**Background**

Spraying contractors treat small, wet or steep fields that a tractor can't enter. They run their own aircraft, carry them by pickup and pay for repairs. They need a battery-powered folding quadcopter for crop spraying. We expect to sell 1000 a year.

**Goals**

- Carry 30 L (30 kg) of liquid and fly 0.13 h, about 8 minutes, on one battery with the tank full. Loaded flight may draw 6.8 kW.
- Spray at least 7 L/min over a swath of at least 5 m. The pilot sets droplet size in flight, whatever the flow.
- Show the liquid left, and see obstacles and the ground.
- One person folds it, changes the battery and takes the tank out for cleaning, all without tools.
- A broken blade, arm or leg is changed at the field's edge with hand tools.

**Constraints**

- Folded, with its blades on, it fits a space of 900 × 900 × 900 mm.
- Two people lift it: at most 33 kg with battery and an empty tank.
- It takes the contractors' existing battery: 14 cells, 51.8 V, 22 Ah, 7.5 kg, 224 wide × 134 deep × 156 mm high. The pack has a guide rib at each end and its socket low on one long side.
- Arms and frame stand three times their load in hover, for gusts and hard landings.
- It works in rain, dust and pesticide mist, and is hosed down daily.
- Factory cost: at most €4,500 without battery.
- The maker has general machining, sheet-metal, moulding and assembly shops, and regular suppliers of castings, forgings, profiles, composites, plastics, rubber, motors and electronics.

## Design

**What the load asks for**

I design for 60 kg at take-off: 30 kg of liquid and 30 kg of aircraft. Each rotor then lifts 60 × 9.81 / 4 = 147 N in hover. The threefold case is 441 N at the end of an arm.

**Design decisions**

1. **Propellers of 1092 mm.** The ideal hover power of one rotor is 147^1.5 / √(2 × 1.2 × 0.936 m²) = 1.19 kW. At 70% overall efficiency that is 1.7 kW, or 6.8 kW for four. The battery holds 51.8 × 22 = 1140 Wh; with 80% of it used, it lasts 912 / 6800 = 0.134 h. A 914 mm propeller would need 8.1 kW and give 0.11 h, which fails. The motors stand 1700 mm apart on the diagonal, which leaves about 73 mm between the front and rear blade circles.

2. **Direct-drive motors.** Hover takes about 6 N m at 2500 rpm; the motor gives 7 N m continuously and 12 N m at peak. Twice the torque gives about twice the hover thrust, enough for control in gusts. The shaft runs in two sealed bearings. Each controller sits on the arm beside its motor, so the three phase leads stay short.

3. **Arms that fold at two levels.** Front and rear arms are 474 and 566 mm long, but their joints lie only 548 mm apart along the frame. In one plane, the folded arms would collide. So the rails climb 9° toward the nose, front arms droop and rear arms rise. Open, the tubes lie within 4 mm of one height at the motors. Folded, the front tubes end about 250 mm above the ground and the rear ones about 670 mm. The price is an order: front arms fold first.

4. **Carbon arm tubes, 45 × 2 mm.** Where the rear tube leaves its sleeve, the threefold load gives 441 N × 0.488 m = 215 N m. Over a section modulus of 2780 mm³ that is 77 MPa, modest for a rolled carbon tube; the controller's plug hole, 184 mm from the motor, sees only 81 N m. The same tube in aluminium would add about 0.7 kg over four arms.

5. **A hinge with flat stop faces and a hooked lever.** The arm turns on an 8 mm pin until its joint faces meet. A hardened lever then hooks behind a pin that is 0.5 mm eccentric; turning it takes up play and wear. The hook shuts past centre and a sprung catch keeps it there. A threaded collar would need many turns an arm. Folded arms snap into TPU clips with a 41 mm mouth.

6. **Two cast cross members and two extruded rails.** Carbon plates on posts would be lighter, but would leave the leads open to spray. Milling the members from solid would turn most of the metal into chips. The castings hold hinge pads, leg sockets and closed wiring rooms in one piece each. In front, a 6 mm rib braces each corner.

7. **Battery ahead of the tank.** About the frame's middle, the liquid gives 30 × 55 = 1650 kg mm aft and the battery 7.5 × 184 = 1380 kg mm forward. They nearly cancel when thrust is scarce. Behind the tank, the battery would add to the liquid's moment. As the tank empties, the balance moves forward by about 50 mm, if the rest is balanced; the motors then have thrust to spare. The pack slides down between two guides onto a blade plug. Loaded flight draws 6800 / 51.8 = 131 A, through two copper bars of 48 mm².

8. **A lift-out tank that is weighed.** It rests on four 50 kg load cells on the rails. A sprung pin at each side holds it down, with play so that the cells still feel the weight. A sensor in the sump reports an empty tank.

9. **Spinning discs under the rear motors.** With pressure nozzles, droplet size follows the flow. A disc's speed sets it separately. The discs hang about 1.29 m apart in the downwash, which spreads the mist without a boom. Each disc throws 4 L/min: 0.067 kg/s × 1152 rad/s × (0.0385 m)² = 0.11 N m, against 0.13 N m rated. They hang about 145 mm above the ground, so their stalks swing 20.5° each way on rubber friction washers. Each disc has its own 4 L/min pump and meter channel.

10. **Moulded folding blades.** Laid-up carbon blades would be lighter, but eight of them an aircraft work against the cost limit. Glass-filled nylon blades come from two moulds. At 3600 rpm a 154 g blade pulls 0.154 × 377² × 0.232 = 5.1 kN. The root is therefore 14.3 mm high round a bronze bush: 5100 / (8 × 14) = 46 MPa, against 90 MPa at rest. Flutes core the shank from below, since a solid section 13 mm thick would mould with voids.

**How each family is made**

- Cross members: gravity die-cast A356, with pads, tabs and sockets milled. Arm sleeves: investment-cast.
- Rails, hinge blocks, motor mounts, caps, saddles and battery guides: sawn from extrusions. One section gives the shape; only holes, slits and steps remain to be cut.
- Lids, tray and brackets: laser-cut aluminium, bent where needed. Lock levers: stainless 420, bent soft, then hardened.
- Propeller hubs: milled 7075.
- Pods, blades, knuckles, stalks and brace tees: moulded glass-filled nylon. Covers: ASA without slides. Clips: TPU.
- Tank: rotationally moulded HDPE, whose mould is cheaper than a blow mould at 1000 a year. Its neck and outlet are turned and spin-welded.
- Caps: moulded PP with chased threads, which spares unscrewing cores.
- Legs: bent aluminium tube, 30 × 1.5 mm.
- Bought: battery, motors, controllers, carbon tubes, pumps, meter, load cells, radars, camera, aerials and plugs.

**Leads, hoses and water**

- The arms' leads run inside frame and tubes; the spray hoses join them in the rear member. Behind each hinge they lie in a loose twist that draws out as the arm folds.
- Rubber sleeves line the edges they pass. Controllers are potted.
- Covers close on 3 mm foam squeezed to 2.25 mm. Rubber glands seal the leads, membranes let the rooms breathe, and the cast floors have drains.

**Order of assembly**

1. Join front member, rails and rear member; fit plug, busbars and foam bulkheads.
2. Add battery tray, load cells, hinge blocks and clips, then legs and brace.
3. Build each arm aside, pin it on and fit its lock.
4. Fit avionics, nose, spray board and tail.
5. Fit outlet, meter and pumps to the tank; test for leaks and lower it in.
6. Fit propellers last, then the battery.

**Service**

- For the tank, undo two plugs and two push-in tubes, then pull two pins.
- An arm comes off at its hinge pin, after its controller is unplugged. At the rear, hose and disc lead come off too.
- Tubes are glued into their sleeves, so a cracked tube means a new tube and sleeve.

**Check against the brief**

- Liquid, 30 L: met by calculation; at the 9° tilt the tank holds about 32 L up to its neck.
- Flight, 0.13 h at 6.8 kW: 0.134 h by calculation for the rotors alone; to be tested. The 70% is assumed, and below 68% the time is missed. The power is missed when spraying starts: pumps, discs and boards add up to 51.8 V × 8 A = 0.41 kW. The aircraft must therefore come down to its budget of 26.5 kg, stronger blade roots included; the rotors then take 6.8 × (56.5 / 60)^1.5 = 6.2 kW.
- Spray rate, 7 L/min: the pumps are rated for 8 L/min; through meter and hoses to be tested.
- Swath of 5 m and droplet range: to be tested.
- Liquid left, obstacles and ground: met by load cells and two radars, but obstacles are seen only ahead. The flight controller must therefore keep the nose in the direction of travel, which costs a turn at each row's end; this has yet to be programmed.
- Folding, battery and tank without tools: met with levers, sprung pins, screw collars and push-in ports; the hand forces are to be tested.
- Field repair with hand tools: met for blades, arms and legs, which screws and nuts hold; the time is to be tested.
- Folded size, 900 mm each way: met, 779 × 803 × 777 mm.
- Lifted mass, 33 kg: the budget is 26.5 kg, but the pieces add up to an estimated 29.7 kg. Either meets it; to be weighed.
- Existing battery: the bay takes 224 × 134 × 156 mm, but the fit isn't shown. The model assumes a 6 × 16 mm rib with a 5 mm catch hole, and a blade socket. Guides, catch and plug must be matched to a real pack before release.
- Threefold load: to be tested. A rail joint sees about 441 N × 0.42 m = 185 N m, while its screws hold 140 N m by friction. Above that it may slip until the screws bear. Hover takes 62 N m. Even with no friction, the farthest of the six screws would take 185 N m × 31 mm / 4440 mm² + 441 N / 6 = 1.4 kN, where 4440 mm² sums their squared distances from the joint's middle. That presses 1370 / (5 × 1.6) = 171 MPa on the rail's wall, which yields round a hole at about 270 MPa. By calculation the joint thus holds after slipping by up to 0.5 mm; it is to be tested at 185 N m. The hinge and lock, at 441 N × 0.566 m = 250 N m, and the edge of the tube's 20 mm plug hole still need stress sums.
- Rain, dust, mist and hosing: to be tested.
- Cost, €4,500: not costed; suppliers' prices and shop times have to be added up before release. Moulded blades, sawn extrusions, the rotationally moulded tank and chased threads serve it.

Weak spots: the blade's pivot hole reaches an estimated 77 MPa at full speed, against 110 MPa for moist nylon, and its fatigue life is untested. A thrown blade can kill, and blade roots are usually proved at twice their pull, here 154 MPa: missed. The root must therefore gain section round its bush until the hole stays below 45 MPa, and pass spin and fatigue tests; blade and hub grow heavier. Twice the pull then gives 90 MPa, which leaves nearly a fifth of the strength for warm nylon and for the estimate's error. By height alone the root would need about 77 × 14.3 / 45 = 24.5 mm, and more for its own added pull. Its height and walls have to be worked out together with a longer bush and pivot bolt and a higher hub, and it must still mould without voids. The stalks' friction, about 2 N m, is also an estimate and has to be measured. There is no wired stop; the radio disarms the motors, and pulling the battery isolates them. If the link fails on the ground, turning blades bar the way to the battery, so the flight controller must then stop the motors by itself. It is to take the aircraft as landed when the height radar reads its standing height and the motors draw far less than in hover; this rule is to be tested.

**Blade roots still open**

The model that follows doesn't have the stronger blade roots asked for above. They hold up its release.

design.py (build123d, millimetres) builds the pieces and their assembly, and ends with product, the parts list, where each made piece names the folder of its shop programs. Its other words: bodies: what moves as one, the first standing still; joins: how the copies of a body hold; joints: a tree, each at 0 in the pose drawn; stops: copies that meet at the end of a range; cables: drawn only; order: each copy with the way it comes from, and how far; show: about six seconds of the product at work; yearly: how many are made in a year; spec: the ratings, loads, sizes and flows of such a product; drives: what moves each axis; tools: tool points with their payload; balances: it walks, flies, swims or balances. Part 1 of 5:

FILE: design.py
"""Folding quadcopter for crop spraying: 30 L tank, 1700 mm wheelbase, two centrifugal atomisers. The nose points to -y, the left side is +x."""

import functools
import math
from collections import namedtuple

from build123d import *


X, Y, Z = Vector(1, 0, 0), Vector(0, 1, 0), Vector(0, 0, 1)
SIDES = (1, -1)  # left, right
FRONT, REAR = -1, 1
Bore = namedtuple("Bore", "at along d depth kind lead", defaults=["drill", 0])  # kind: drill, tap, fine tap or ream; lead: the chamfer at its mouth
Arm = namedtuple("Arm", "name side end")
ARMS = [Arm("front left", 1, FRONT), Arm("front right", -1, FRONT), Arm("rear left", 1, REAR), Arm("rear right", -1, REAR)]
REAR_ARMS = ARMS[2:]
PITCHES = {3: 0.5, 4: 0.7, 5: 0.8, 6: 1, 8: 1.25}
FINE_PITCHES = {8: 0.75, 12: 1.5}
CLEAR = {3: 3.4, 4: 4.5, 5: 5.5, 6: 6.6}
DRAFT, SHUT_OFF, LEAD_IN = 1, 4, 0.5  # where a mould's halves shut on each other, they lean more than on the piece
EDGE_BREAK, CAST_EDGE = 0.3, 0.5  # chamfers on pieces that are too long for the tumbler

# Frame. Its own coordinates follow the rails, which climb toward the nose.
FRAME_HEIGHT, FRAME_PITCH = 446, 9
FRAME = Pos(0, 0, FRAME_HEIGHT) * Rot(-FRAME_PITCH, 0, 0)
RAIL_X, RAIL_W, RAIL_H, RAIL_L, RAIL_WALL = 152, 20, 50, 390, 1.6
RAIL_WEB_Z, RAIL_LAND = 11.5, (7, 6)  # inner webs, and screw lands top and bottom
RAIL_BOLT_Y, RAIL_BOLT_Z, RAIL_ACCESS = (126, 152, 178), 17, (9, 14.5)  # the heads pass the inner wall and clamp the outer one on its tab
RAIL_LINER, CLIP_BOLT_Z = (20, 1), 15.8  # length and wall of the rubber sleeve in each end
MEMBER_H, MEMBER_WALL, MEMBER_ROOT, MEMBER_FLOOR, MEMBER_END, MEMBER_STOCK = 52, 3.5, 4.5, 3.5, 10, 2
MEMBER_Y = {FRONT: (255, 304), REAR: (216, 254)}  # the beam's faces, toward the bay and away from it
MEMBER_KNEE = {FRONT: (116, 130), REAR: (112, 128)}  # where the bay's wall turns toward the rail
CORNER_RIB_Y, CORNER_RIB_T, CORNER_WAY_D, CORNER_LINER_L = -220, 6, 17, 10  # a rib braces each front tab against the bay's wall, and the rail's leads pass through it
STUB_W, PAD_BOTTOM, PAD_FREE, TAB_X, TAB_Y, TAB_RELIEF = 56, -33, 16, 171, 119, 11  # under the rear pad a cutter clears the socket from PAD_FREE outward
LID_T = 1.5
LID_TOP, MEMBER_TOP = MEMBER_H / 2 + LID_T, MEMBER_H / 2
FLOOR_TOP, MEMBER_PARTING = MEMBER_FLOOR - MEMBER_TOP, CAST_EDGE - MEMBER_TOP
LID_POSTS = {FRONT: [(100, -298), (130, -226)], REAR: [(45, 248), (125, 209)]}
DECK = [(146, 262), (146, 310), (115, 336)]  # the rear lid runs on as the tail's deck
LID_WING_X = 113.6  # the front lid runs on under the hood's shoulders
DRAINS, DRAIN_D = {FRONT: [(148, -207), (174, -230)], REAR: [(131, 245)]}, 5  # water that comes in by the open hinges leaves here

# Arms and their hinges
ARM_SWEEP, ARM_RISE = 34.5, 10
JOINT = {FRONT: (238, -296), REAR: (172, 252)}
ARM_L = {FRONT: 474, REAR: 566}  # joint face to motor axis
HINGE_ROLL = {FRONT: 11, REAR: 7}  # the pins lean, so that the folded arms pass one above the other
FOLD = {FRONT: 129, REAR: 122}
TUBE_D, TUBE_WALL, TUBE_START, TUBE_PAST = 45, 2, 8, 27
BLOCK_T, BLOCK_W, WAY_D = 16, 54, 25
BLOCK_SCREW = (19, 17)
PIN_Y, PIN_D, KNUCKLE_R, TONGUE_H, BUSH_D, BUSH_L = 38, 8, 10.5, 34, 10, 9.5
CLEVIS_GAP, CLEVIS_H, LUG_ROOT, PIN_L = 36.2, 49.8, 22, 50
SLEEVE_STOCK, CLEVIS_FLOOR, CLEVIS_END = 0.6, 26.5, 18  # the clevis is milled where the tongue runs
SLEEVE_D, SLEEVE_L, SLEEVE_BORE, SLEEVE_MOUTH, SLEEVE_BOLT, SLEEVE_BOSS, SLEEVE_LEAD = 52, 78, 45.2, 34, 56, 28.5, 0.8  # its two screws end in the tube's wall, clear of the leads
LOCK_Y, LOCK_PIVOT, LOCK_PIN, LOCK_PIN_D, LOCK_LUG_H, LOCK_LUG_R = -36.5, -7, 19, 6, 23, 7
ECCENTRIC, ECCENTRIC_D, ECCENTRIC_L, LOCK_PIN_Z, LOCK_BOSS = 0.5, 7.97, 22.6, (-15, 21), (9, 10)  # turning the lock's pin takes up play and wear
LEVER_T, LEVER_GAP, LEVER_BEND, LEVER_EDGE, LEVER_WEB = 3, 23.6, 4.5, -29, -51
LEVER_HEEL, LEVER_CHEEK_END, LEVER_TAB_X, LEVER_TAB_W, LEVER_OPEN = -16.5, 60, 76, 16, 55
HOOK = [(0, 0.04), (4, 0.1), (17, -0.8)]  # the lever's angle, and how far its hook draws the pin there: it shuts past centre
KEEPER_X, KEEPER_RAMP, KEEPER_D, CATCH_D, CATCH_TRAVEL = (65, 75), [(75, -40.5), (69.5, -49)], 5, 4, 4  # the catch rides up the ramp and drops in
COLLAR_L, COLLAR_D, COLLAR_AT = 28, 51, {FRONT: SLEEVE_L, REAR: 158}
CLIP_Y = {FRONT: -28, REAR: -72}  # where the folded tube lies in its clip
CLIP_W, CLIP_R, CLIP_JAW, CLIP_WALL, CLIP_MOUTH = 26, TUBE_D / 2 + 0.4, 8.5, 4, 41  # in TPU of 74 Shore D the jaws let go at about 13 N m of the arm

# Motor pod, in the arm's coordinates: x outward along the tube, z along the motor
POD_R, POD_TOP, POD_BAND, POD_BOTTOM, POD_WALL, POD_TAIL, POD_NOSE = 61, 39, 33, -35, 2, (-72, 30), 4
POD_FLANK, POD_CHIN = ((32, -35), (58, 9)), ((-42, -35), (-70, 18))
POD_SCREW_Z, POD_WELL_D, POD_LEADS = 27, 7.5, (22, 25.7)  # the opening for the motor's leads: across, and its height
MOUNT_L, MOUNT_W, MOUNT_TOP, MOUNT_FLANGE, MOUNT_RING = 52, 100, 35, 3.2, 2.5
MOUNT_EAR, MOUNT_GAP, CLAMP_SCREW, MOTOR_SCREW = (35, 7, 4), 1.5, (16, 30.3), (15, 39.5)
CAP_FOOT, CAP_FOOT_W, LOCATING_X, DROP_D = -32.7, 21, 17, 16
POD_PLATE = (62, 36, 2)
BASE_D, BASE_TOP, BELL_D, BELL_Z, RIM_D, RIM_Z, CROWN = 100, 42, 106, 43, 132, (70, 78), 84
STATOR_D, STATOR_Z, SHAFT_D, TEETH, POLES, LEADS_Z = 96, (47, 67), 15, 36, 42, 29.3
HUB_T, HUB_BAR, HUB_D, HUB_POST, HUB_SCREW, PIVOT_R = 9, 28, 54, (26, 24), (10, 19), 40
ROOT_T, ROOT_R, WASHER_T, PLATE_T, PLATE_SCREW = 14.3, 19, 0.5, 4, 7
PIVOT_D, PIVOT_L, ROOT_BUSH = 8, 20, (12, 14)  # a blade pulls 5.1 kN at full speed, so its root is high and bushed
ROOT_WALL, ROOT_WALL_AT_NECK, PIVOT_WASHER_D = 4.4, 3, 32  # under the washers the root is two rings and a web, as thick as moulds without voids
ROOT_WEB_Z = 0.8  # the web lies in line with the shank's pull
WAVE_WASHER, WAVE_GAP = (14, 8.2, 0.15), 0.7  # 1.1 high when free: it presses over the whole scatter of the stack
BLADE_Z = CROWN + HUB_T + WASHER_T + ROOT_T / 2
PLATE_Z = BLADE_Z + ROOT_T / 2 + WASHER_T + WAVE_GAP
# radius, chord, leading edge, pitch angle, thickness, height: a 43 x 14 inch propeller
BLADE = [(46, 32, 16, 0, 8, 0), (60, 36, 18, 6, 13, -0.5), (80, 46, 20, 14, 8.5, 1), (108, 70, 27, 21, 5.2, 2), (140, 82, 31, 21, 5.1, 2), (190, 79, 30, 17, 5, 3),
         (260, 71, 27, 13, 4.6, 3), (340, 62, 24, 10, 4, 2), (420, 53, 22, 8, 3.4, -2), (490, 44, 19, 7, 2.8, -8), (528, 34, 15, 6, 2.3, -12), (546, 18, 7, 6, 1.8, -14)]
CAMBER, BLADE_SWING = 0.04, (-120, 122)
SHANK_BLEND = 3  # all round, where the oval shank runs into the root
FLUTE_COUNT, FLUTE_Y, FLUTE_PITCH, FLUTE_W, FLUTE_R = 4, -11.8, 8.2, 4.5, 1  # they core the shank from below and leave ribs along it
FLUTE_WALL, FLUTE_END, FLUTE_RUN_OUT = 2.2, 105, 1.2  # they start a wall from the root's groove, and their roofs lean out through the underside
PROPELLER_AT_REST = dict(zip(ARMS, (90, 90, 93, 88)))  # from its arm
ESC_X, ESC_W, ESC_Z, ESC_HUMP = (-199, -75), 58, (26, 58), (-192, -132, 66)
SADDLE_X, SADDLE_L, SADDLE_W, ESC_SCREW, ESC_LEADS_X = -141, 38, 66, (12, 28.5), -184
ESC_PLUG = (20, 10)  # across and long: it fills its hole in the tube, so that no lead touches the carbon

# Atomiser; the stalk's sizes are measured from its knuckle
KNUCKLE_Z, BRACKET, BRACKET_WALL, EAR_R, EAR_Y, EAR_ROOT_R = -75, (68, 46, 16), 2.5, 17, (15.7, 20), 1.25
STEM, STEM_TOP, STALK_WALL, STALK_TILT, FLARE = (30, 29, 9), 20, 2.4, 20.5, [(14, -92), (26.7, -142), (27.3, -176)]
STALK_GROOVE = (3.5, 1, -152)  # wide at its lower end, deep, lower end
HOUSING_D, HOUSING_Z, HOUSING_WALL, HOUSING_FLOOR, HOUSING_SCREW_Z = 48.8, (-216, -161), 3.2, 3, -168
SPINNER_D, SPINNER_H, SPINNER_SCREW, FEED_R, FEED_D, FEED_TOP = 28, 38, 9.5, 17.8, 6, -146
DISC_D, DISC_TOP, DISC_RIM, DISC_BOTTOM, DISC_RIBS = 77, -219, -224, -231, 24

# Landing gear. The skid lies in a plane that leans out; its sizes are along the rail and up that plane.
SKID_D, SKID_WALL, SKID_X, SKID_SPLAY, SOCKET_BORE, SOCKET_LEAD = 30, 1.5, 144, 8.5, 30.3, 1
LEG_Y, LEG_TOP, SOCKET_BOTTOM, SOCKET_D, LEG_SCREW_Z = {FRONT: -241, REAR: 226}, -29, -70, (44, 36.5), -57
SKID_R, SKID_KNEE, SKID_HUMP = 67, (-253, -356), [(-24, -402), (172, -373)]  # the tube bears no tighter bend
FOOT_BEND = {FRONT: (-210, 75), REAR: (330, SKID_R)}
FOOT_R, FOOT_W, FOOT_LUG = 19.5, 26, 35
BRACE_D, BRACE_WALL, BRACE_AT, TEE_WALL, TEE_L, TEE_BRANCH = 25, 1.2, 0.77, 2.6, 64, 46

# Nose and tail: the corners of their facets on the left side
SHELL, SHELL_R, SEAT_R = 2.2, 3.5, 0.4  # inside corners are rounded with half the wall; the seats of screws and antennas have less room
SEAL, SEAL_GAP = 3, 2.25  # square foam tape under every rim; the screws' bosses set its squeeze
VENT, VENT_D, CHIN_VENT_Y, DECK_VENT_Y = (12, 0.3), 5, -336, 322  # membranes that let the sealed rooms and the barometer breathe
NOSE_RIM = [(58, -373, 0), (141, -365, 0)]
BEAK_RIM = [(49, -412, 0), (70, -321, 0)]
HOOD = NOSE_RIM + [(141, -256, 0), (45, -369, 30), (139, -362, 8), (35, -330, 70), (100, -270, 96), (40, -266, 99), (40, -259, 99), (100, -259, 96), (138, -292, 60), (138, -258, 68)]
SPINE = BEAK_RIM + [(47.5, -411.9, 4), (26, -396, 61), (28, -323, 73)]
SHOULDER = [(114, -209, 0), (168, -209, 0), (168, -301, 0), (114, -301, 0), (117, -213, 81), (156, -213, 81), (156, -283, 70), (117, -283, 70), (165, -212, 73), (165, -293, 61)]
CHIN = NOSE_RIM + [(141, -306, 0), (88, -256, 0), (56, -364, -59), (139, -357, -47), (139, -307, -44), (52, -355, -81), (88, -316, -81), (66, -259, -81)]
BEAK = BEAK_RIM + [(48, -411, -22), (47, -406, -39), (54, -366, -60), (66, -323, -60)]
RADAR_BAY = (68, -400, -366, -45)  # width, front, back, ceiling
SHELL_SCREW, CHIN_SCREW, WELL_D = (118, -342), (72, -282), 10
ANTENNA_D, ANTENNA_AT, ROD_AT = 41, (135, -254), (130, -287)
TAIL = [(144, 222, 0), (144, 309, 0), (114, 334, 0), (142, 231, 27), (142, 307, 27), (112, 331, 27), (128, 237, 45), (128, 293, 45), (74, 243, 63), (74, 296, 60)]
TAIL_SCREWS = [(116, 268), (96, 316)]
RADAR, RADAR_AT, RADAR_LEAN = (57, 22, 56), (-387, -80), 8
HEAD_AT, HEAD, CAMERA_PITCH = (-371, -142), (98, 20), (-20, 90)
HANGER_Z, BRACKET_T = -114, 2
GROUND_RADAR, GROUND_RADAR_Y = (90, 64, 20), -284

# Tank
TANK_WALL, TANK_R, SHOULDER_Z, TANK_CENTRE = 2.6, 10, 54, (0, 55, 25)
TANK_TOP = [(134, -112, SHOULDER_Z), (176, -58, SHOULDER_Z), (176, 211, SHOULDER_Z), (152, 229, SHOULDER_Z), (136, -112, 147), (178, -60, 119), (176, 195, 163), (152, 213, 163),
            (128, -85, 191), (74, 84, 216), (74, 146, 216), (36, 186, 216), (36, 42, 216)]
TANK_BOTTOM = [(92, -109, 80), (137, -52, 80), (137, 182, 80), (104, 211, 80), (92, -109, -20), (137, 182, -40), (104, 211, -32), (90, -84, -171), (137, -18, -150),
               (137, 150, -92), (89, -36, -231), (118, 18, -221), (112, 106, -201), (28, -8, -266), (28, 14, -260)]
FILLER_Y, NECK_D, NECK_BORE, NECK_PILOT, NECK_TOP, NECK_FOOT, STRAINER_SEAT = 113, 130, 112, 118, 249.5, 3, (116, 1.5)
TANK_ROOF, NECK_PITCH, OUTLET_PITCH, CAP_THREAD = TANK_TOP[-1][2], 6, 3, 15  # the filler cap is off in two and a half turns
THREAD_RELIEF, THREAD_LEAD = 1.5, 0.4  # in pitches
CAP_D, CAP_WALL, CAP_Z, CAP_RIDGE, CAP_GRIPS, GASKET_T = 136.4, 2.8, 223, (112, 32, 20), 10, 3
OUTLET_D, OUTLET_BORE, OUTLET_PILOT, OUTLET_L, OUTLET_UP = 52, 25, 31, 22, 31.5  # far enough up from the sump's edge for its weld to have a land all round
LINE_X, METER_UP, METER_OFF, METER_SCREW, RISER_Z, BARB_L = 84, 38, 31, (48, 14), (-83, -31), 12
SUCTION, RISER, HOSE_D = (12, 9), (10, 7), 8  # hoses outside and inside; their barbs are 0.5 over the bore. The delivery tube has a bore of 5.5
PUMP_AT, PUMP_D, PUMP_L, PUMP_FOOT_T = (-16, -114), 36, 38, 4
PUMP_BRACKET, PUMP_BRACKET_T, PUMP_UP, PUMP_BRACKET_X, PUMP_SCREW = (36, 22), 3, 47, 44, (16, 10)  # on the sump's sloping floor
GAUGE_UP, GAUGE_L = 16, 30  # in the sump, level with the outlet
LOAD_CELL_Y, LOAD_CELL_SCREW, CELL_L, CELL_FOOT, SHOE, SEAT_DEPTH, SEAT_DRAFT = (-24, 132), 35, 34, 3, (20, 48), 6, 30
TANK_LOCK_AT, TANK_POCKET, TANK_KEEPER, TANK_KEEPER_SCREW = (54, 38.5), (11.5, 7), (12, 38, 24), 13  # a pin on each rail holds the tank down, with play so that it is still weighed
PLUNGER, PLUNGER_PIN, PLUNGER_TRAVEL = (12, 20), 6, 6

# Battery, in the bay between nose and tank, where it balances the full tank
BATTERY, BATTERY_Y, BATTERY_FLOOR, BATTERY_LIFT = (224, 134, 156), -184, -59, 260  # round fourteen cells of 200 x 90 x 10.3
TRAY_T, TRAY_X, TRAY_Y, TRAY_SCREW_Y = 2.5, 134, (-246, -192, -118), (-167, -137)
GUIDE_X, GUIDE_Y, GUIDE_W, GUIDE_H, GUIDE_PORT, RIB, BATTERY_CATCH_Z = 108, -155, 33, 114, (4.5, 12.4), (6, 16), 42  # a reversed pack stops on the guides' tops, above the blades
RIB_LEAD = (14, 3, 5)  # over this height the ribs' feet taper by so much a side, and fall back by so much to push the catch in
BUS, BUS_Y, INSULATOR_H, BUS_POST_X = (116, 12, 4), (-289.5, -269.5), 25, 50  # plus bar, minus bar
BUS_Z = FLOOR_TOP + INSULATOR_H
BULKHEAD_X, BULKHEAD_T = 87.5, 6  # foam walls shut the bars' room off from the open hinges and rails
PLUG, PLUG_POST_X, PLUG_POST_Z, PLUG_SCREW_X, PLUG_SCREW_Z, PLUG_SCREW_SEAT = (100, -228, 8), 14, -8.5, 33, -12, -233  # width, back face, top
PLUG_BOSS, PLUG_TOWER, DATA_Z = (22, -6), (10, -240, 24), 17.5  # across and height of the bosses in the wall; the tower carries the pack's CAN contacts

# Boards
STANDOFF_H, BOARD_T = 10, 1.6
CARRIER, CARRIER_HOLES, CARRIER_LEADS, CARRIER_SUPPLY = (180, -44, 24), [(x, y) for x in (84, 23.5) for y in (19, -19)], (118, 4), (36, 10)
MODULE, MODULE_X, MODULE_Y, MODULE_LEG, MODULE_LIFT = (40, 34, 14), (-47, 0, 47), 4, (16, 13), 11
CARRIER_PLUGS = {"front left": (75, -7), "rear left": (75, 8), "front right": (-75, -7), "rear right": (-75, 8), "spray": (68, -37), "height radar": (48, -37), "obstacle radar": (-48, -37), "camera": (-68, -37)}
SPRAY_BOARD, SPRAY_Y, SPRAY_HOLE, DECK_LEADS, CELL_LEADS, TANK_SOCKET, SOCKET_THREAD = (130, 56), 284, (60, 22), (88, 238), (152, 210), (84, 284), 13
SPRAY_PLUGS = {"supply": (0, -21), "left disc": (42, -21), "right disc": (-42, -21), "left pump": (57, -3), "right pump": (-57, -3), "meter": (22, 22), "gauge": (-22, 22),
               "left cell 1": (46, 22), "left cell 2": (46, 12), "right cell 1": (-46, 22), "right cell 2": (-46, 12)}

# Leads and the glands that they pass; each hole lets the leads' plugs through
POWER_D, SPRAY_D, SIGNAL_D, FEEDER_D, THIN_D = 6.5, 5, 4, 3, 2.5
Gland = namedtuple("Gland", "hole wall leads")  # leads: x, y and diameter of each
NOSE_GLAND = {FRONT: (-2.5, -2.6, SIGNAL_D), REAR: (-2.5, 2.6, SIGNAL_D), "radio": (3, 3.5, THIN_D)}
DECK_GLAND = {"disc": (2.5, 3.5, SIGNAL_D), 0: (-3.5, 3, THIN_D), 1: (4.5, -2.5, THIN_D)}
GLANDS = {"Supply gland": Gland(10, 4, {"supply": (0, 0, FEEDER_D)}),
          "Left nose gland": Gland(18, 4.6, {**NOSE_GLAND, "spray": (3, -2.5, SPRAY_D)}),
          "Right nose gland": Gland(18, 4.6, {name: (-x, y, d) for name, (x, y, d) in NOSE_GLAND.items()}),
          "Left deck gland": Gland(18, LID_T, {**DECK_GLAND, "spray": (-2, -3, SPRAY_D)}),
          "Right deck gland": Gland(18, LID_T, {name: (-x, y, d) for name, (x, y, d) in DECK_GLAND.items()}),
          "Cell gland": Gland(12, LID_T, {0: (0, 2, THIN_D), 1: (0, -2, THIN_D)}),
          "Bay gland": Gland(16, SHELL, {"radar": (-2.5, -1, FEEDER_D), "camera": (2.5, 4.5, FEEDER_D)}),
          "Belly gland": Gland(12, SHELL, {"radar": (0, 0, FEEDER_D)})}


def sin(degrees):
    return math.sin(math.radians(degrees))


def cos(degrees):
    return math.cos(math.radians(degrees))


def tan(degrees):
    return math.tan(math.radians(degrees))


def spot(place, x=0, y=0, z=0):
    return (place * Pos(x, y, z)).position


def way(place, direction):
    return spot(place, *direction) - place.position


def facing(at, out):
    """The place of a screw, nut or washer that seats at a point, with its z toward out."""
    return Location(Plane(origin=at, z_dir=out))


def rod(at, along, d, length, draft=0):
    """A round bar from a point; with draft it narrows as it goes."""
    plane = Plane(origin=at, z_dir=along)
    return Solid.make_cone(d / 2, d / 2 - length * tan(draft), length, plane) if draft else Solid.make_cylinder(d / 2, length, plane)


def block(xs, ys, zs):
    return Solid.make_box(*(abs(b - a) for a, b in (xs, ys, zs)), Plane((min(xs), min(ys), min(zs))))


def cut(*solids):
    add(list(solids), mode=Mode.SUBTRACT)


def creases(body, hollow=True):
    """The sharp edges that run in a body's hollows; or else those that stand out."""
    sides = {}
    for face in body.faces():
        for edge in face.edges():
            sides.setdefault(edge, []).append(face.normal_at(edge @ 0.5))
    bends = {edge: normals[0].cross(normals[-1]).dot(edge % 0.5) for edge, normals in sides.items()}
    return ShapeList(edge for edge, bend in bends.items() if (-bend if hollow else bend) > 0.1)


def blunt(bar, radius):
    """A round bar with its first end's edge rounded."""
    return bar.fillet(radius, bar.edges().filter_by(GeomType.CIRCLE).sort_by(SortBy.RADIUS)[:1])


def countersink(at, along, d, lead):
    return rod(at, along, d + 2 * lead, lead + 0.25, 45)


def drill(bores):
    """Takes holes out of the piece in hand. Threads are drawn at their major diameter."""
    tools = [rod(Vector(b.at) - Vector(b.along) * 0.6, b.along, b.d, b.depth + 0.6) for b in bores]
    cut(*tools)
    if sinks := [countersink(b.at, b.along, b.d, b.lead) for b in bores if b.lead]:
        cut(*sinks)


def reamed(at, along, d, length):
    """A reamed hole right through, with a lead-in at both ends."""
    return [Bore(at, along, d, length + 1, "ream", LEAD_IN), Bore(Vector(at) + along * length, -along, d - 0.2, 1, lead=LEAD_IN)]


def both_sides(half):
    """An outline from its left half."""
    return list(half) + [(-x, y) for x, y in reversed(half)]


def outline(points, radius=0, plane=Plane.XY):
    """A face through corner points, with rounded corners."""
    if sum(a[0] * b[1] - a[1] * b[0] for a, b in zip(points, points[1:] + points[:1])) < 0:
        points = points[::-1]
    face = Face(Wire.make_polygon([Vector(*p) for p in points]))
    return plane * (face.fillet_2d(radius, face.vertices()) if radius else face)


def inset(points, amounts):
    """An outline with each side moved inward by its amount; a side starts at its point, and one that is used up drops out."""
    points = [Vector(*p) for p in points]
    pairs = list(zip(points, points[1:] + points[:1]))
    turn = math.copysign(1, sum(a.cross(b).Z for a, b in pairs))
    lines = [(a + Z.cross((b - a).normalized()) * turn * k, (b - a).normalized()) for (a, b), k in zip(pairs, amounts)]
    while True:
        corners = [p + u * ((q - p).cross(v).Z / u.cross(v).Z) for (q, v), (p, u) in zip(lines[-1:] + lines[:-1], lines)]
        kept = [line for line, a, b in zip(lines, corners, corners[1:] + corners[:1]) if (b - a).dot(line[1]) > 3]
        if len(kept) == len(lines):
            return [(c.X, c.Y) for c in corners]
        lines = kept


@functools.cache
def facet_core(corners, radius, rim):
    """The convex body through these corners, with each face moved inward by the radius."""
    with BuildPart() as hull:
        ConvexPolyhedron(corners)
    box = hull.part.bounding_box()
    core = Solid.make_box(*(size + 24 for size in box.size), Plane(box.min - Vector(12, 12, 12)))
    for face in hull.faces():
        if face.normal_at().Z * rim < 0.999:
            core = core.split(Plane(face).offset(-radius), Keep.BOTTOM)
    return core


def faceted(corners, radius, wall=0, rim=0, mirrored=True):
    """A faceted body with rounded edges; with wall, the room inside it. rim: 1 or -1 if it runs on past its top or bottom face."""
    corners = set(corners) | {(-x, y, z) for x, y, z in corners if mirrored}
    with BuildPart() as body:
        add(facet_core(tuple(sorted(corners)), radius, rim))
        offset(amount=radius - wall, kind=Kind.ARC)
    return body.part


def turned(profile):
    """A solid of revolution about z from (radius, height) points."""
    return Solid.revolve(outline(profile, plane=Plane.XZ), 360, Axis.Z)


# Places


def hinge_place(arm):
    """Origin in the joint face, x outward, y toward the side that the arm folds to, z along the pin."""
    along = Vector(arm.side * cos(ARM_SWEEP), arm.end * sin(ARM_SWEEP), 0)
    roll = HINGE_ROLL[arm.end]
    inward = Vector(arm.side * sin(ARM_SWEEP), -arm.end * cos(ARM_SWEEP), 0) * cos(roll) + Z * arm.end * sin(roll)
    x, y = JOINT[arm.end]
    return Location(Plane((arm.side * x, y, 0), along, along.cross(inward)))


def hinge(arm):
    return FRAME * hinge_place(arm)


def upward(arm):
    """1 if the hinge's z points up, -1 if down."""
    return -arm.side * arm.end


def socket(side):
    """The tube's axis in the sleeve."""
    return Rot(0, side * ARM_RISE, 0)


def pod(arm):
    """Origin where the motor's axis crosses the tube's."""
    tube = hinge(arm) * socket(arm.side)
    along = way(tube, X)
    return Location(Plane(spot(tube, ARM_L[arm.end]), along, along.cross(Z.cross(along))))


def rotor(arm):
    return pod(arm) * Rot(0, 0, PROPELLER_AT_REST[arm])


def counter_clockwise(arm):
    return arm.side == arm.end


def blade_place(arm, which):
    return rotor(arm) * Rot(0, 0, 180 * which) * Pos(PIVOT_R, 0, BLADE_Z)


def stalk(arm):
    return pod(arm) * Pos(0, 0, KNUCKLE_Z)


def skid_plane(side):
    """In the frame: x along the rail, y up the leaning plane."""
    up = Vector(-side * sin(SKID_SPLAY), 0, cos(SKID_SPLAY))
    return Location(Plane((side * SKID_X, 0, 0), Y, Y.cross(up)))


def folded_tube(arm, y):
    """Where the folded tube's axis passes that station of the frame, and its direction."""
    tube = hinge_place(arm) * Pos(0, PIN_Y) * Rot(0, 0, FOLD[arm.end]) * Pos(0, -PIN_Y) * socket(arm.side)
    along = way(tube, X)
    return tube.position + along * ((y - tube.position.Y) / along.Y), along


def outlet_place():
    """On the facet before the sump, with z out of the tank."""
    (_, y0, z0), (_, y1, z1) = TANK_BOTTOM[10], TANK_BOTTOM[13]
    return Pos(0, y1, z1) * Rot(90 + math.degrees(math.atan2(y1 - y0, z0 - z1)), 0, 0) * Pos(0, OUTLET_UP, 0)


def slope(low, high):
    """At the lower edge of a facet of the tank's back: z up the slope, y away from the tank."""
    (_, y0, z0), (_, y1, z1) = low, high
    return Pos(0, y0, z0) * Rot(-math.degrees(math.atan2(y1 - y0, z1 - z0)), 0, 0)


OUTLET, SUMP = outlet_place(), slope(TANK_BOTTOM[14], TANK_BOTTOM[12])
RADAR_PLACE = Pos(0, *RADAR_AT) * Rot(-RADAR_LEAN, 0, 0)


def spray_line(side=0):
    """On the tank's sloping back, with the origin in a channel of the flow meter."""
    return slope(TANK_BOTTOM[12], TANK_BOTTOM[6]) * Pos(side * LINE_X, METER_OFF, METER_UP)


def member_wall(end, which, z=0):
    """On a wall of a cross member's beam, which leans by its draft: z out of the wall, x to the left."""
    out = Y * (end if which else -end) * cos(DRAFT) + Z * sin(DRAFT)
    y = end * MEMBER_Y[end][which] - math.copysign((z - MEMBER_PARTING) * tan(DRAFT), out.Y)
    return Location(Plane((0, y, z), X, out))


def clip_place(end, side=1):
    """In the frame: origin midway between the rails, at half their height, x outward, z along the folded tube; and the tube's centre in these coordinates."""
    at, along = folded_tube(Arm("", 1, end), CLIP_Y[end])
    normal = Vector(0, along.Y, along.Z).normalized() * -math.copysign(1, along.Y)
    origin = Vector(0, at.Y + at.Z * normal.Z / normal.Y, 0)
    return Location(Plane(origin, X * side, normal * side)), (at.X, (at - origin).dot(normal.cross(X)))


def clip_bolts(end):
    """Up the clip's foot."""
    return [s * CLIP_BOLT_Z / way(clip_place(end)[0], Y).Z for s in SIDES]


CARRIER_PLACE = member_wall(FRONT, 1) * Pos(0, 0, STANDOFF_H)
SPRAY_PLACE = Pos(0, SPRAY_Y, LID_TOP + STANDOFF_H)
FILLER = Pos(0, FILLER_Y, 0)


# Nose and tail


def radar_bay(grow=0):
    width, front, back, ceiling = RADAR_BAY
    plan = [(x * (width / 2 + grow), y) for x, y in ((1, front - grow), (1, back + grow), (-1, back + grow), (-1, front - grow))]
    bay = Solid.extrude_taper(outline(plan, 2 + grow, Plane.XY.offset(ceiling + grow)), Z * -45, -2)
    return bay.fillet(SHELL / 2 + grow, bay.edges().group_by(Axis.Z)[-1])


def well(at, floor, out, wall=0):
    """A screw well that opens toward out; with wall, the cone that carries it."""
    cone = rod((*at, floor - out * wall), Z * out, WELL_D + 2 * wall, 90, -DRAFT)
    return cone if wall else blunt(cone, SHELL / 2)


def behind_wall(z, gap, low, high):
    """The front cross member's room between two heights, with a gap to its wall at z."""
    return block((-200, 200), (member_wall(FRONT, 1, z).position.Y - gap, -190), (low, high))


def seal(skin, gap):
    """Foam tape on a rim, at its free height. skin(wall) is the cover's form, gap(size) the room between the cover and what it lies on."""
    with BuildPart() as tape:
        add(skin(0) & gap(SEAL_GAP))
        cut(skin(SEAL), gap(SEAL_GAP - SEAL))
    return tape.part


@functools.cache
def hood_skin(wall):
    shoulder = faceted(SHOULDER, SHELL_R, wall, rim=-1, mirrored=False)
    return joined(faceted(HOOD, SHELL_R, wall, rim=-1), faceted(SPINE, SHELL_R, wall, rim=-1), shoulder, shoulder.mirror(Plane.YZ))


def under_hood(gap):
    return block((-200, 200), (-450, -190), (-20, gap)) + behind_wall(LID_TOP / 4, gap, -20, LID_TOP + gap)


def hood_wells(wall):
    return [well(at, LID_TOP + SHELL, 1, wall) for at in both_sides(LID_POSTS[FRONT][1:])]


@functools.cache
def hood_body(wall=0):
    with BuildPart() as body:
        add(hood_skin(wall))
        split(bisect_by=Plane.XY.offset(SEAL_GAP - 2 * wall))
        if not wall:
            fillet(creases(body.part), SHELL / 2)
        cut(*hood_wells(wall))
        if wall:
            fillet(body.edges(Select.NEW), SHELL / 2)
        cut(*(blunt(rod(spot(antenna_place(s), z=-wall), way(antenna_place(s), Z), ANTENNA_D + 1 + 1.7 * wall, 30, -11), SEAT_R) for s in SIDES))
    return body.part


def antenna_place(side):
    """In a shallow seat on the shoulder's flat, which is level when the aircraft stands."""
    (_, y0, z0), (_, y1, z1) = SHOULDER[5], SHOULDER[6]
    x, y = ANTENNA_AT
    return Pos(side * x, y, z0 - 0.5 + (z1 - z0) * (y - y0) / (y1 - y0)) * Rot(math.degrees(math.atan2(z0 - z1, y0 - y1)), 0, 0)


def hood_bores():
    return [Bore(antenna_place(s).position, way(antenna_place(s), -Z), 12.5, 5) for s in SIDES]


def hood_moulding():
    with BuildPart() as hood:
        add(hood_body())
        cut(hood_body(SHELL), under_hood(SEAL_GAP) - hood_wells(SHELL))
        for s in SIDES:
            at = (s * SHELL_SCREW[0], SHELL_SCREW[1], 0)
            add(rod(at, Z, 7, 40, -0.5) & hood_body(SHELL / 2))
            fillet(hood.edges(Select.NEW), SHELL / 2)
            cut(rod(at, Z, 2.9, 16, 0.6))
        x, y = LID_POSTS[FRONT][1]
        drill([Bore((s * x, y, LID_TOP), Z, CLEAR[4], SHELL + 1) for s in SIDES])
    return hood.part


def make_nose_hood():
    with BuildPart() as hood:
        add(hood_moulding())
        drill(hood_bores())
    return hood.part


def make_hood_seal():
    return seal(hood_skin, under_hood)


@functools.cache
def chin_skin(wall):
    return joined(faceted(CHIN, SHELL_R, wall, rim=1), faceted(BEAK, SHELL_R, wall, rim=1))


def over_chin(gap):
    return behind_wall(-0.75 * MEMBER_TOP, gap, -MEMBER_TOP - gap, 20)


def chin_wells(wall):
    return [well(at, -MEMBER_TOP - SHELL, -1, wall) for at in both_sides([CHIN_SCREW])]


@functools.cache
def chin_body(wall=0):
    with BuildPart() as body:
        add(chin_skin(wall))
        if not wall:
            fillet(creases(body.part), SHELL / 2)
        for hollow in (*chin_wells(wall), *(well(at, -SHELL, -1, wall) for at in both_sides([SHELL_SCREW])), radar_bay(wall)):
            cut(hollow)
            if wall:
                fillet(body.edges(Select.NEW), SHELL / 2)
        split(bisect_by=Plane.XY.offset(wall), keep=Keep.BOTTOM)
    return body.part


BELLY_Z = CHIN[-1][2]
BRACKET_SCREWS = [(s * 18, -386) for s in SIDES]
GROUND_RADAR_SCREWS = [(s * 32, GROUND_RADAR_Y + k * 12 - 4) for s in SIDES for k in SIDES]
NOSE_LEADS = {"Bay gland": (0, -376, RADAR_BAY[3]), "Belly gland": (0, GROUND_RADAR_Y - 22, BELLY_Z)}


def make_nose_chin():
    with BuildPart() as chin:
        add(chin_body())
        cut(chin_body(SHELL), over_chin(SEAL_GAP) - chin_wells(SHELL))
        ceiling = RADAR_BAY[3]
        add([rod((x, y, ceiling + 1), Z, 7.4, 12, DRAFT) for x, y in BRACKET_SCREWS])
        fillet(chin.edges(Select.NEW), SHELL / 2)
        cut(*(rod((x, y, ceiling - 0.1), Z, 2.9, 14, 0.6) for x, y in BRACKET_SCREWS))
        drill([Bore((x, y, BELLY_Z), Z, CLEAR[3], 3) for x, y in GROUND_RADAR_SCREWS] + [Bore(at, Z, GLANDS[name].hole, 3) for name, at in NOSE_LEADS.items()] + [Bore((0, CHIN_VENT_Y, BELLY_Z), Z, VENT_D, 3)])
        drill([Bore((s * SHELL_SCREW[0], SHELL_SCREW[1], -SHELL), Z, 3.9, 3) for s in SIDES] + [Bore((s * CHIN_SCREW[0], CHIN_SCREW[1], -MEMBER_TOP - SHELL), Z, CLEAR[4], 3) for s in SIDES])
    return chin.part


def make_chin_seal():
    """It ends on the hood's seal."""
    return joined(seal(chin_skin, over_chin), less=[block((-200, 200), (-450, -190), (SEAL_GAP - SEAL, 30))])


def tail_skin(wall):
    return faceted(TAIL, 8, wall, rim=-1)


@functools.cache
def tail_body(wall=0):
    with BuildPart() as body:
        add(tail_skin(wall))
        split(bisect_by=Plane.XY.offset(SEAL_GAP - 2 * wall))
    return body.part


def make_tail_cover():
    with BuildPart() as cover:
        add(tail_body())
        cut(tail_body(SHELL))
        for x, y in both_sides(TAIL_SCREWS):
            add(rod((x, y, 0), Z, 6, 60, -0.5) & tail_body(SHELL / 2))
            cut(rod((x, y, 0), Z, 2.4, 14, 0.6))
    return cover.part


def make_tail_seal():
    return seal(tail_skin, lambda gap: block((-200, 200), (200, 360), (-20, gap)))


# Tank


def dent(points, floor, wall):
    """A pocket in the tank, with sloping sides, whose floor lies in that plane."""
    grown = inset(points, [-wall * 0.42] * len(points))
    return Solid.extrude_taper(outline(grown, 4 + wall * 0.42, floor.offset(-wall)), floor.z_dir * 60, -45)


def shoe(y, inner, outer, play=0, wall=0):
    """The top of a load cell on the left, between two stations across the frame; with play, its seat under the tank's shoulder."""
    top, half, low = SHOULDER_Z + SEAT_DEPTH + wall, SHOE[1] / 2 + play + wall * tan(45 - SEAT_DRAFT / 2), SHOULDER_Z - 3
    spread = half + (top - low) * tan(SEAT_DRAFT)
    form = Solid.extrude(outline([(y - half, top), (y + half, top), (y + spread, low), (y - spread, low)], plane=Plane.YZ.offset(inner - play - wall)), X * (outer - inner + play + wall))
    return form.fillet(1.5 + wall, form.edges().group_by(Axis.Z)[-1])


def tank_pocket(wall):
    """For the pin of the left tank lock."""
    d, depth = TANK_POCKET
    pocket = rod((TANK_BOTTOM[1][0] - depth - wall, *TANK_LOCK_AT), X, d + 2 * wall - 1, depth + wall + 2, -5)
    return pocket.fillet(1 + wall, pocket.edges().filter_by(GeomType.CIRCLE).sort_by(Axis.X)[:1])


ROOF_SCOOP = ([(-32, -40), (32, -40), (32, 46), (-32, 46)], 4)  # from the roof's front edge, and its depth
TANK_DENTS = [([(-5, 82), (186, 82), (172, 122), (10, 100)], 166), ([(10, -148), (36, -147), (70, -100), (4, -100)], 131), ([(-62, -42), (-44, -42), (-26, -140), (-50, -104)], 116)]


@functools.cache
def tank_body(wall=0):
    with BuildPart() as body:
        add([faceted(TANK_TOP, TANK_R, wall), faceted(TANK_BOTTOM, TANK_R, wall)])
        if wall:  # the powder rounds the shoulder's corner
            waist = section(faceted(TANK_BOTTOM, TANK_R, wall), Plane.XY.offset(SHOULDER_Z + wall / 2), mode=Mode.PRIVATE)
            add(extrude(waist, amount=wall, dir=Z, taper=-45, mode=Mode.PRIVATE) & block((-200, 200), (-100, 240), (0, 100)))
        hollows = [dent(points, Plane.YZ.offset(x), wall) for points, x in TANK_DENTS] + [shoe(y, RAIL_X - SHOE[0] / 2, 200, 1, wall) for y in LOAD_CELL_Y] + [tank_pocket(wall)]
        for hollow in hollows:
            cut(hollow, hollow.mirror(Plane.YZ))
        roof = Plane(slope(TANK_TOP[8], TANK_TOP[12]) * Rot(90, 0, 0))
        cut(dent(ROOF_SCOOP[0], roof.offset(-ROOF_SCOOP[1]), wall))
    return body.part


def rivet_nut_places():
    """Four for the flow meter, four for the pumps' bracket."""
    meter = [spray_line() * facing((x, -METER_OFF, z), Y) for x, z in square(METER_SCREW)]
    return meter + [SUMP * facing((x, 0, PUMP_UP + z), Y) for x, z in square((PUMP_BRACKET_X, PUMP_SCREW[1]))]


GAUGE = SUMP * facing((0, 0, GAUGE_UP), Y)


def tank_bores():
    fittings = [Bore((0, FILLER_Y, TANK_ROOF), -Z, NECK_PILOT, 5), Bore(OUTLET.position, way(OUTLET, -Z), OUTLET_PILOT, 5), Bore(GAUGE.position, way(GAUGE, -Z), 12, 5)]
    return fittings + [Bore(place.position, way(place, -Z), 6, 5) for place in rivet_nut_places()]


def make_tank():
    with BuildPart() as tank:
        add(tank_body())
        cut(tank_body(TANK_WALL))
        drill(tank_bores())
    return tank.part


def fitting(d, pitch, bore, pilot, length, foot=0, seat=None):
    """A threaded fitting that is spin-welded into the tank's wall: its shoulder lies at z = 0. The weld is"""
    root, lead = (d - THREAD_RELIEF * pitch) / 2, THREAD_LEAD * pitch
    shoulder = [(d / 2, 0), (d / 2, foot), (root, foot)] if foot else [(root, 0)]
    with BuildPart() as body:
        with BuildSketch(Plane.XZ):
            Polygon((bore / 2, -TANK_WALL), (pilot / 2 - 0.1, -TANK_WALL), (pilot / 2 - 0.1, 0), *shoulder, (root, length - CAP_THREAD), (d / 2, length - CAP_THREAD),
                    (d / 2, length - lead), (d / 2 - 1.6 * lead, length), (bore / 2, length), align=None)
        revolve(axis=Axis.Z)
        if seat:  # the basket's lip lies sunk, so that the gasket seals on the neck itself
            cut(rod((0, 0, length), -Z, *seat))
    return body.part


FILLER_NECK = (NECK_D, NECK_PITCH, NECK_BORE, NECK_PILOT, NECK_TOP - TANK_ROOF, NECK_FOOT, STRAINER_SEAT)
OUTLET_SPIGOT = (OUTLET_D, OUTLET_PITCH, OUTLET_BORE, OUTLET_PILOT, OUTLET_L)


def make_filler_neck():
    return fitting(*FILLER_NECK)


def make_outlet_spigot():
    return fitting(*OUTLET_SPIGOT)


CAP_TOP = NECK_TOP + GASKET_T * 0.8 + CAP_WALL
CAP_SKIRT, CAP_MOUTH, VENT_AT = CAP_TOP - CAP_WALL - CAP_Z, NECK_TOP - CAP_THREAD - CAP_Z, (0, -40)  # the mouth is plain, and guides the cap onto its thread


def cap_ridge(wall=0):
    """The grip across the cap's top; with wall, the room in it."""
    long, wide, high = CAP_RIDGE
    with BuildPart() as ridge:
        with BuildSketch(Plane.XY.offset(CAP_TOP - CAP_WALL)):
            SlotOverall(long - 2 * wall, wide - 2 * wall, rotation=90)
        extrude(amount=high + CAP_WALL - wall, taper=4)
        fillet(ridge.edges().group_by(Axis.Z)[-1], 6 - wall)
    return ridge.part


def cap_outside():
    with BuildPart() as cap:
        add(rod((0, 0, CAP_Z), Z, CAP_D, CAP_TOP - CAP_Z, 0.6))
        fillet(cap.edges().sort_by(Axis.Z)[-1], 3.5)
        add(cap_ridge())
        with BuildSketch(Plane.XY.offset(CAP_Z)):
            with PolarLocations(CAP_D / 2 + 2, CAP_GRIPS):
                with Locations((0, -5), (0, 5)):
                    RectangleRounded(8, 2.8, 0.8)
        extrude(amount=CAP_TOP - CAP_Z - 3, taper=DRAFT)
    return cap.part


def make_filler_cap():
    with BuildPart() as cap:
        add(cap_outside())
        cut(cap_ridge(CAP_WALL), rod((0, 0, CAP_Z), Z, NECK_D, CAP_SKIRT), rod((0, 0, CAP_Z), Z, NECK_D + 0.8, CAP_MOUTH, DRAFT), rod((*VENT_AT, CAP_TOP), Z, 8, 30))
    return cap.part


# Motor pod and propeller


@functools.cache
def pod_body(wall=0):
    """The left half, without its openings; with wall, the room inside."""
    r, (tail_x, tail_y) = POD_R - wall, POD_TAIL
    slope = math.degrees(math.asin(POD_R / math.hypot(POD_NOSE - tail_x, tail_y)) - math.atan2(tail_y, POD_NOSE - tail_x))
    with BuildSketch(Plane.XY.offset(POD_BAND - 0.35 * wall)) as plan:
        with Locations((POD_NOSE, 0)):
            Circle(r)
        touch = Vector(POD_NOSE - r * sin(slope), r * cos(slope))
        end = touch - Vector(cos(slope), sin(slope)) * 68
        add(outline([(touch.X, touch.Y), (end.X, end.Y), (end.X, -end.Y), (touch.X, -touch.Y)]))
    (y0, z0), (y1, z1) = POD_FLANK
    (xa, za), (xb, zb) = POD_CHIN
    lean = tan(DRAFT)
    faces = [((0, 0, POD_TOP), (0, lean, 1)), ((0, 0, POD_BOTTOM), (0, lean, -1)), ((tail_x, 0, 0), (-1, 2 * lean, 0)), ((0, y0, z0), (0, z1 - z0, y0 - y1)), ((xa, 0, za), (za - zb, 4, xb - xa))]
    with BuildPart() as body:
        extrude(plan.sketch, amount=8, taper=42)
        extrude(plan.sketch, amount=-75, taper=2)
        for at, out in faces:
            split(bisect_by=Plane(origin=at, z_dir=out).offset(-wall), keep=Keep.BOTTOM)
        split(bisect_by=Plane.XZ.offset(wall), keep=Keep.BOTTOM)
        if wall:
            fillet(creases(body.part, hollow=False).filter_by(lambda edge: edge.center().Y > 0), wall / 2)
        well = rod((0, MOUNT_W / 2 + POD_WALL - wall, POD_SCREW_Z), Y, POD_WELL_D + 2 * wall, 20, -DRAFT)
        cut(well if wall else blunt(well, SEAT_R))
    return body.part


def notch(at, along, d):
    """Half a round opening in a pod's rim, running out from a point inside; its flanks lean, for the mould."""
    r = d / 2
    with BuildPart() as opening:
        with BuildSketch(Plane(at, Y, along)):
            with BuildLine():
                arc = CenterArc((0, 0), r, SHUT_OFF - 90, 180 - 2 * SHUT_OFF)
                Polyline(arc @ 1, arc @ 1 + (arc % 1) * r, arc @ 0 - (arc % 0) * r, arc @ 0)
            make_face()
        extrude(amount=2 * POD_R)
    return opening.part


def pod_openings():
    """For the motor, the tube, the motor's leads, the atomiser's hose and the two screws below."""
    (leads, high), floor = POD_LEADS, POD_BOTTOM + 2 * POD_WALL
    sides = [notch((0, 0, MOUNT_TOP), Z, BASE_D + 1), notch((-MOUNT_L / 2, 0, 0), -X, TUBE_D + 1.5), notch((-POD_R, 0, high), -X, leads)]
    return sides + [notch((0, 0, floor), -Z, DROP_D)] + [notch((s * LOCATING_X, 0, floor), -Z, CLEAR[5]) for s in SIDES]


def make_pod_left():
    with BuildPart() as half:
        add(pod_body())
        cut(pod_body(POD_WALL), *pod_openings())
        drill([Bore((0, MOUNT_W / 2, POD_SCREW_Z), Y, CLEAR[3], 3)])
    return half.part


def make_pod_right():
    with BuildPart() as half:
        add(make_pod_left().mirror(Plane.XZ))
    return half.part


def aerofoil(row, share, side):
    """A point of a blade section: share of the chord from the leading edge; side 1 above, -1 below, 0 on the camber line."""
    radius, chord, lead, angle, thick, height = row
    root = max(0, (100 - radius) / 54)
    wing = 5 * (0.2969 * math.sqrt(share) - 0.126 * share - 0.3516 * share**2 + 0.2843 * share**3 - 0.1036 * share**4)
    oval = math.sqrt(share * (1 - share))
    half = thick * (wing * (1 - root) + oval * root) + share * (0.45 + 2 * root)
    y, z = lead - chord * share, 4 * CAMBER * chord * share * (1 - share) * (1 - root) + side * half * (1 - 0.16 * root)
    return Vector(radius - PIVOT_R, y * cos(angle) - z * sin(angle), height + y * sin(angle) + z * cos(angle))

def blade_rows(count=31):
    """Sections at even steps, on curves that pass through the given ones without overshooting."""
    rates = [[(v - u) / (b[0] - a[0]) for u, v in zip(a, b)] for a, b in zip(BLADE, BLADE[1:])]
    slopes = [rates[0], *([2 * p * q / (p + q) if p * q > 0 else 0 for p, q in zip(a, b)] for a, b in zip(rates, rates[1:])), rates[-1]]
    for i in range(count):
        radius = BLADE[0][0] + (BLADE[-1][0] - BLADE[0][0]) * i / (count - 1)
        k = max(j for j, row in enumerate(BLADE[:-1]) if row[0] <= radius)
        step = BLADE[k + 1][0] - BLADE[k][0]
        t = (radius - BLADE[k][0]) / step
        yield [(1 + 2 * t) * (1 - t) ** 2 * a + t * (1 - t) ** 2 * step * p + t * t * (3 - 2 * t) * b + t * t * (t - 1) * step * q for a, b, p, q in zip(BLADE[k], BLADE[k + 1], slopes[k], slopes[k + 1])]


def root_groove():
    shift = ROOT_WALL - ROOT_WALL_AT_NECK
    with BuildPart() as groove:
        with BuildSketch(Plane.XY.offset(ROOT_WALL / 2)):
            with Locations((shift / 2, 0)):
                SlotCenterToCenter(shift, 2 * (ROOT_R - ROOT_WALL))
        extrude(amount=ROOT_T / 2, taper=-DRAFT)
        cut(rod((0, 0, ROOT_WALL / 2), Z, ROOT_BUSH[0] + 2 * ROOT_WALL, ROOT_T, DRAFT))
        fillet(groove.edges().group_by(Axis.Z)[0], ROOT_WALL / 4)
    return groove.part


@functools.cache
def blade_loft():
    """Shank and aerofoil, counter-clockwise."""
    shares = (0.02, 0.12, 0.32, 0.65, 1)
    sections = []
    for row in blade_rows():
        upper, lower = ([aerofoil(row, share, side) for share in shares] for side in SIDES)
        nose = Edge.make_spline([lower[0], aerofoil(row, 0.004, 0), upper[0]], parameters=[0, 1, 2])
        sections.append(Face(Wire([nose, Edge.make_spline(upper, parameters=list(shares)), Edge.make_line(upper[-1], lower[-1]), Edge.make_spline(lower[::-1], parameters=[1 - share for share in shares[::-1]])])))
    with BuildPart() as blade:
        loft(sections)
    return blade.part


def shank_flutes(grown=0):
    """The rooms between the shank's ribs, under a skin as thick as the root's web. Grown, they reach into the walls round them."""
    roof = Pos(ROOT_R, 0, grown - ROOT_WALL) * Rot(0, FLUTE_RUN_OUT, 0) * Pos(-ROOT_R, 0, 0) * blade_loft()
    flutes = []
    for k in range(FLUTE_COUNT):
        y = FLUTE_Y + k * FLUTE_PITCH
        start = ROOT_WALL - ROOT_WALL_AT_NECK + math.sqrt((ROOT_R - ROOT_WALL + FLUTE_WALL + FLUTE_W / 2) ** 2 - y**2)
        with BuildPart() as flute:
            with BuildSketch(Plane.XY.offset(-ROOT_T)):
                with Locations(((start + FLUTE_END) / 2, y)):
                    SlotCenterToCenter(FLUTE_END - start, FLUTE_W + 2 * (ROOT_T * tan(DRAFT) + grown))
            extrude(amount=2 * ROOT_T, taper=DRAFT)
            add(roof, mode=Mode.INTERSECT)
            if not grown:
                fillet(flute.faces().filter_by(lambda face: face.normal_at().Z > 0.7).sort_by(SortBy.AREA)[-1].edges(), FLUTE_R)
        flutes.append(flute.part)
    return flutes


@functools.cache
def blade_moulding():
    """Counter-clockwise, with a cored hole for the bush."""
    rim, core = ROOT_R - ROOT_T * tan(DRAFT), ROOT_BUSH[0] / 2 - 0.5
    with BuildPart() as blade:
        add(blade_loft())
        add(Rot(0, 0, 180) * turned([(0, -ROOT_T), (rim, -ROOT_T), (ROOT_R, 0), (rim, ROOT_T), (0, ROOT_T)]))
        fillet(creases(blade.part), SHANK_BLEND)
        cut(*(rod((0, 0, s * ROOT_T / 2), Z * s, 2 * (ROOT_R + SHANK_BLEND), ROOT_T) for s in SIDES))
        cut(turned([(0, -ROOT_T), (core + 0.25, -ROOT_T), (core, 0), (core + 0.25, ROOT_T), (0, ROOT_T)]), *(Pos(0, 0, ROOT_WEB_Z) * groove for groove in (root_groove(), root_groove().mirror(Plane.XY))))
        cut(*shank_flutes())
    return blade.part


def blade_bores():
    return reamed((0, 0, ROOT_T / 2), -Z, ROOT_BUSH[0], ROOT_T)


@functools.cache
def make_blade_ccw():
    with BuildPart() as blade:
        add(blade_moulding())
        drill(blade_bores())
    return blade.part


def make_blade_cw():
    with BuildPart() as blade:
        add(make_blade_ccw().mirror(Plane.XZ))
    return blade.part


# Atomiser


@functools.cache
def stalk_body(wall=0):
    long, wide, corner = STEM
    (r0, z0), (r1, z1), (r2, z2) = FLARE
    with BuildPart() as body:
        with BuildSketch(Plane.XY.offset(STEM_TOP + wall)):
            RectangleRounded(long - 2 * wall, wide - 2 * wall - 0.4, corner - wall)
        extrude(amount=z1 - STEM_TOP, taper=-0.6)
        add(turned([(0, z0), (r0 - wall, z0), (r1 - wall, z1), (r2 - wall, z2 - wall), (0, z2 - wall)]))
    return body.part


def stalk_outside():
    wide, deep, end = STALK_GROOVE
    half = [(wide / 2, end), (wide / 2 + (STEM_TOP - end) * tan(0.6), STEM_TOP)]
    with BuildPart() as part:
        add(stalk_body())
        cut(extrude(outline(both_sides(half), plane=Plane.YZ), amount=40, both=True, mode=Mode.PRIVATE) - stalk_body(deep))
    return part.part


def stalk_bores():
    return [Bore((0, 16, 0), -Y, 6.2, 32)] + [Bore((0, s * 28, HOUSING_SCREW_Z), Y * -s, CLEAR[3], 5) for s in SIDES]


def stalk_moulding():
    with BuildPart() as part:
        add(stalk_outside())
        cut(stalk_body(STALK_WALL))
    return part.part


def make_stalk():
    with BuildPart() as part:
        add(stalk_moulding())
        drill(stalk_bores())
    return part.part


@functools.cache
def knuckle_body(wall=0):
    """In the pod's coordinates; with wall, the room in its top."""
    long, wide, high = BRACKET
    with BuildPart() as body:
        with BuildSketch(Plane.XY.offset(POD_BOTTOM + wall)):
            RectangleRounded(long - 2 * wall, wide - 2 * wall, 6 - wall)
        extrude(amount=-high, taper=1.5)
        wells = [rod((s * LOCATING_X, 0, POD_BOTTOM - BRACKET_WALL + wall), -Z, 10.4 + 2 * wall * 0.8, 20, -DRAFT) for s in SIDES]
        cut(*(well if wall else blunt(well, SEAT_R) for well in wells))
        if wall:
            fillet(body.edges().group_by(Axis.Z)[0], wall / 2)
        else:
            inner, outer = EAR_Y
            top, tip = POD_BOTTOM - high, KNUCKLE_Z - EAR_R
            with BuildSketch(Plane.XZ) as ear:
                with Locations((0, KNUCKLE_Z)):
                    Circle(EAR_R)
                add(outline([(EAR_R + 1, top), (-EAR_R - 1, top), (-EAR_R, KNUCKLE_Z), (EAR_R, KNUCKLE_Z)]))
            side_view = extrude(ear.sketch, amount=wide, both=True, mode=Mode.PRIVATE)
            for s in SIDES:
                section = [(s * (inner - 0.25), top), (s * (outer + 0.25), top), (s * (outer - 0.2), tip), (s * (inner + 0.2), tip)]
                add(extrude(outline(section, plane=Plane.YZ), amount=long, both=True, mode=Mode.PRIVATE) & side_view)
            fillet(creases(body.part), EAR_ROOT_R)
    return body.part


def knuckle_bores():
    return [Bore((0, 21, KNUCKLE_Z), -Y, 6.2, 42)]


def knuckle_moulding():
    with BuildPart() as part:
        add(knuckle_body())
        cut(knuckle_body(BRACKET_WALL))
        drill([Bore((s * LOCATING_X, 0, POD_BOTTOM), -Z, CLEAR[5], 3) for s in SIDES])
        with BuildSketch(Plane.XY.offset(POD_BOTTOM - 10)):
            SlotOverall(18, 10)
        extrude(amount=-8, mode=Mode.SUBTRACT)
    return part.part


def make_knuckle():
    with BuildPart() as part:
        add(knuckle_moulding())
        drill(knuckle_bores())
    return part.part
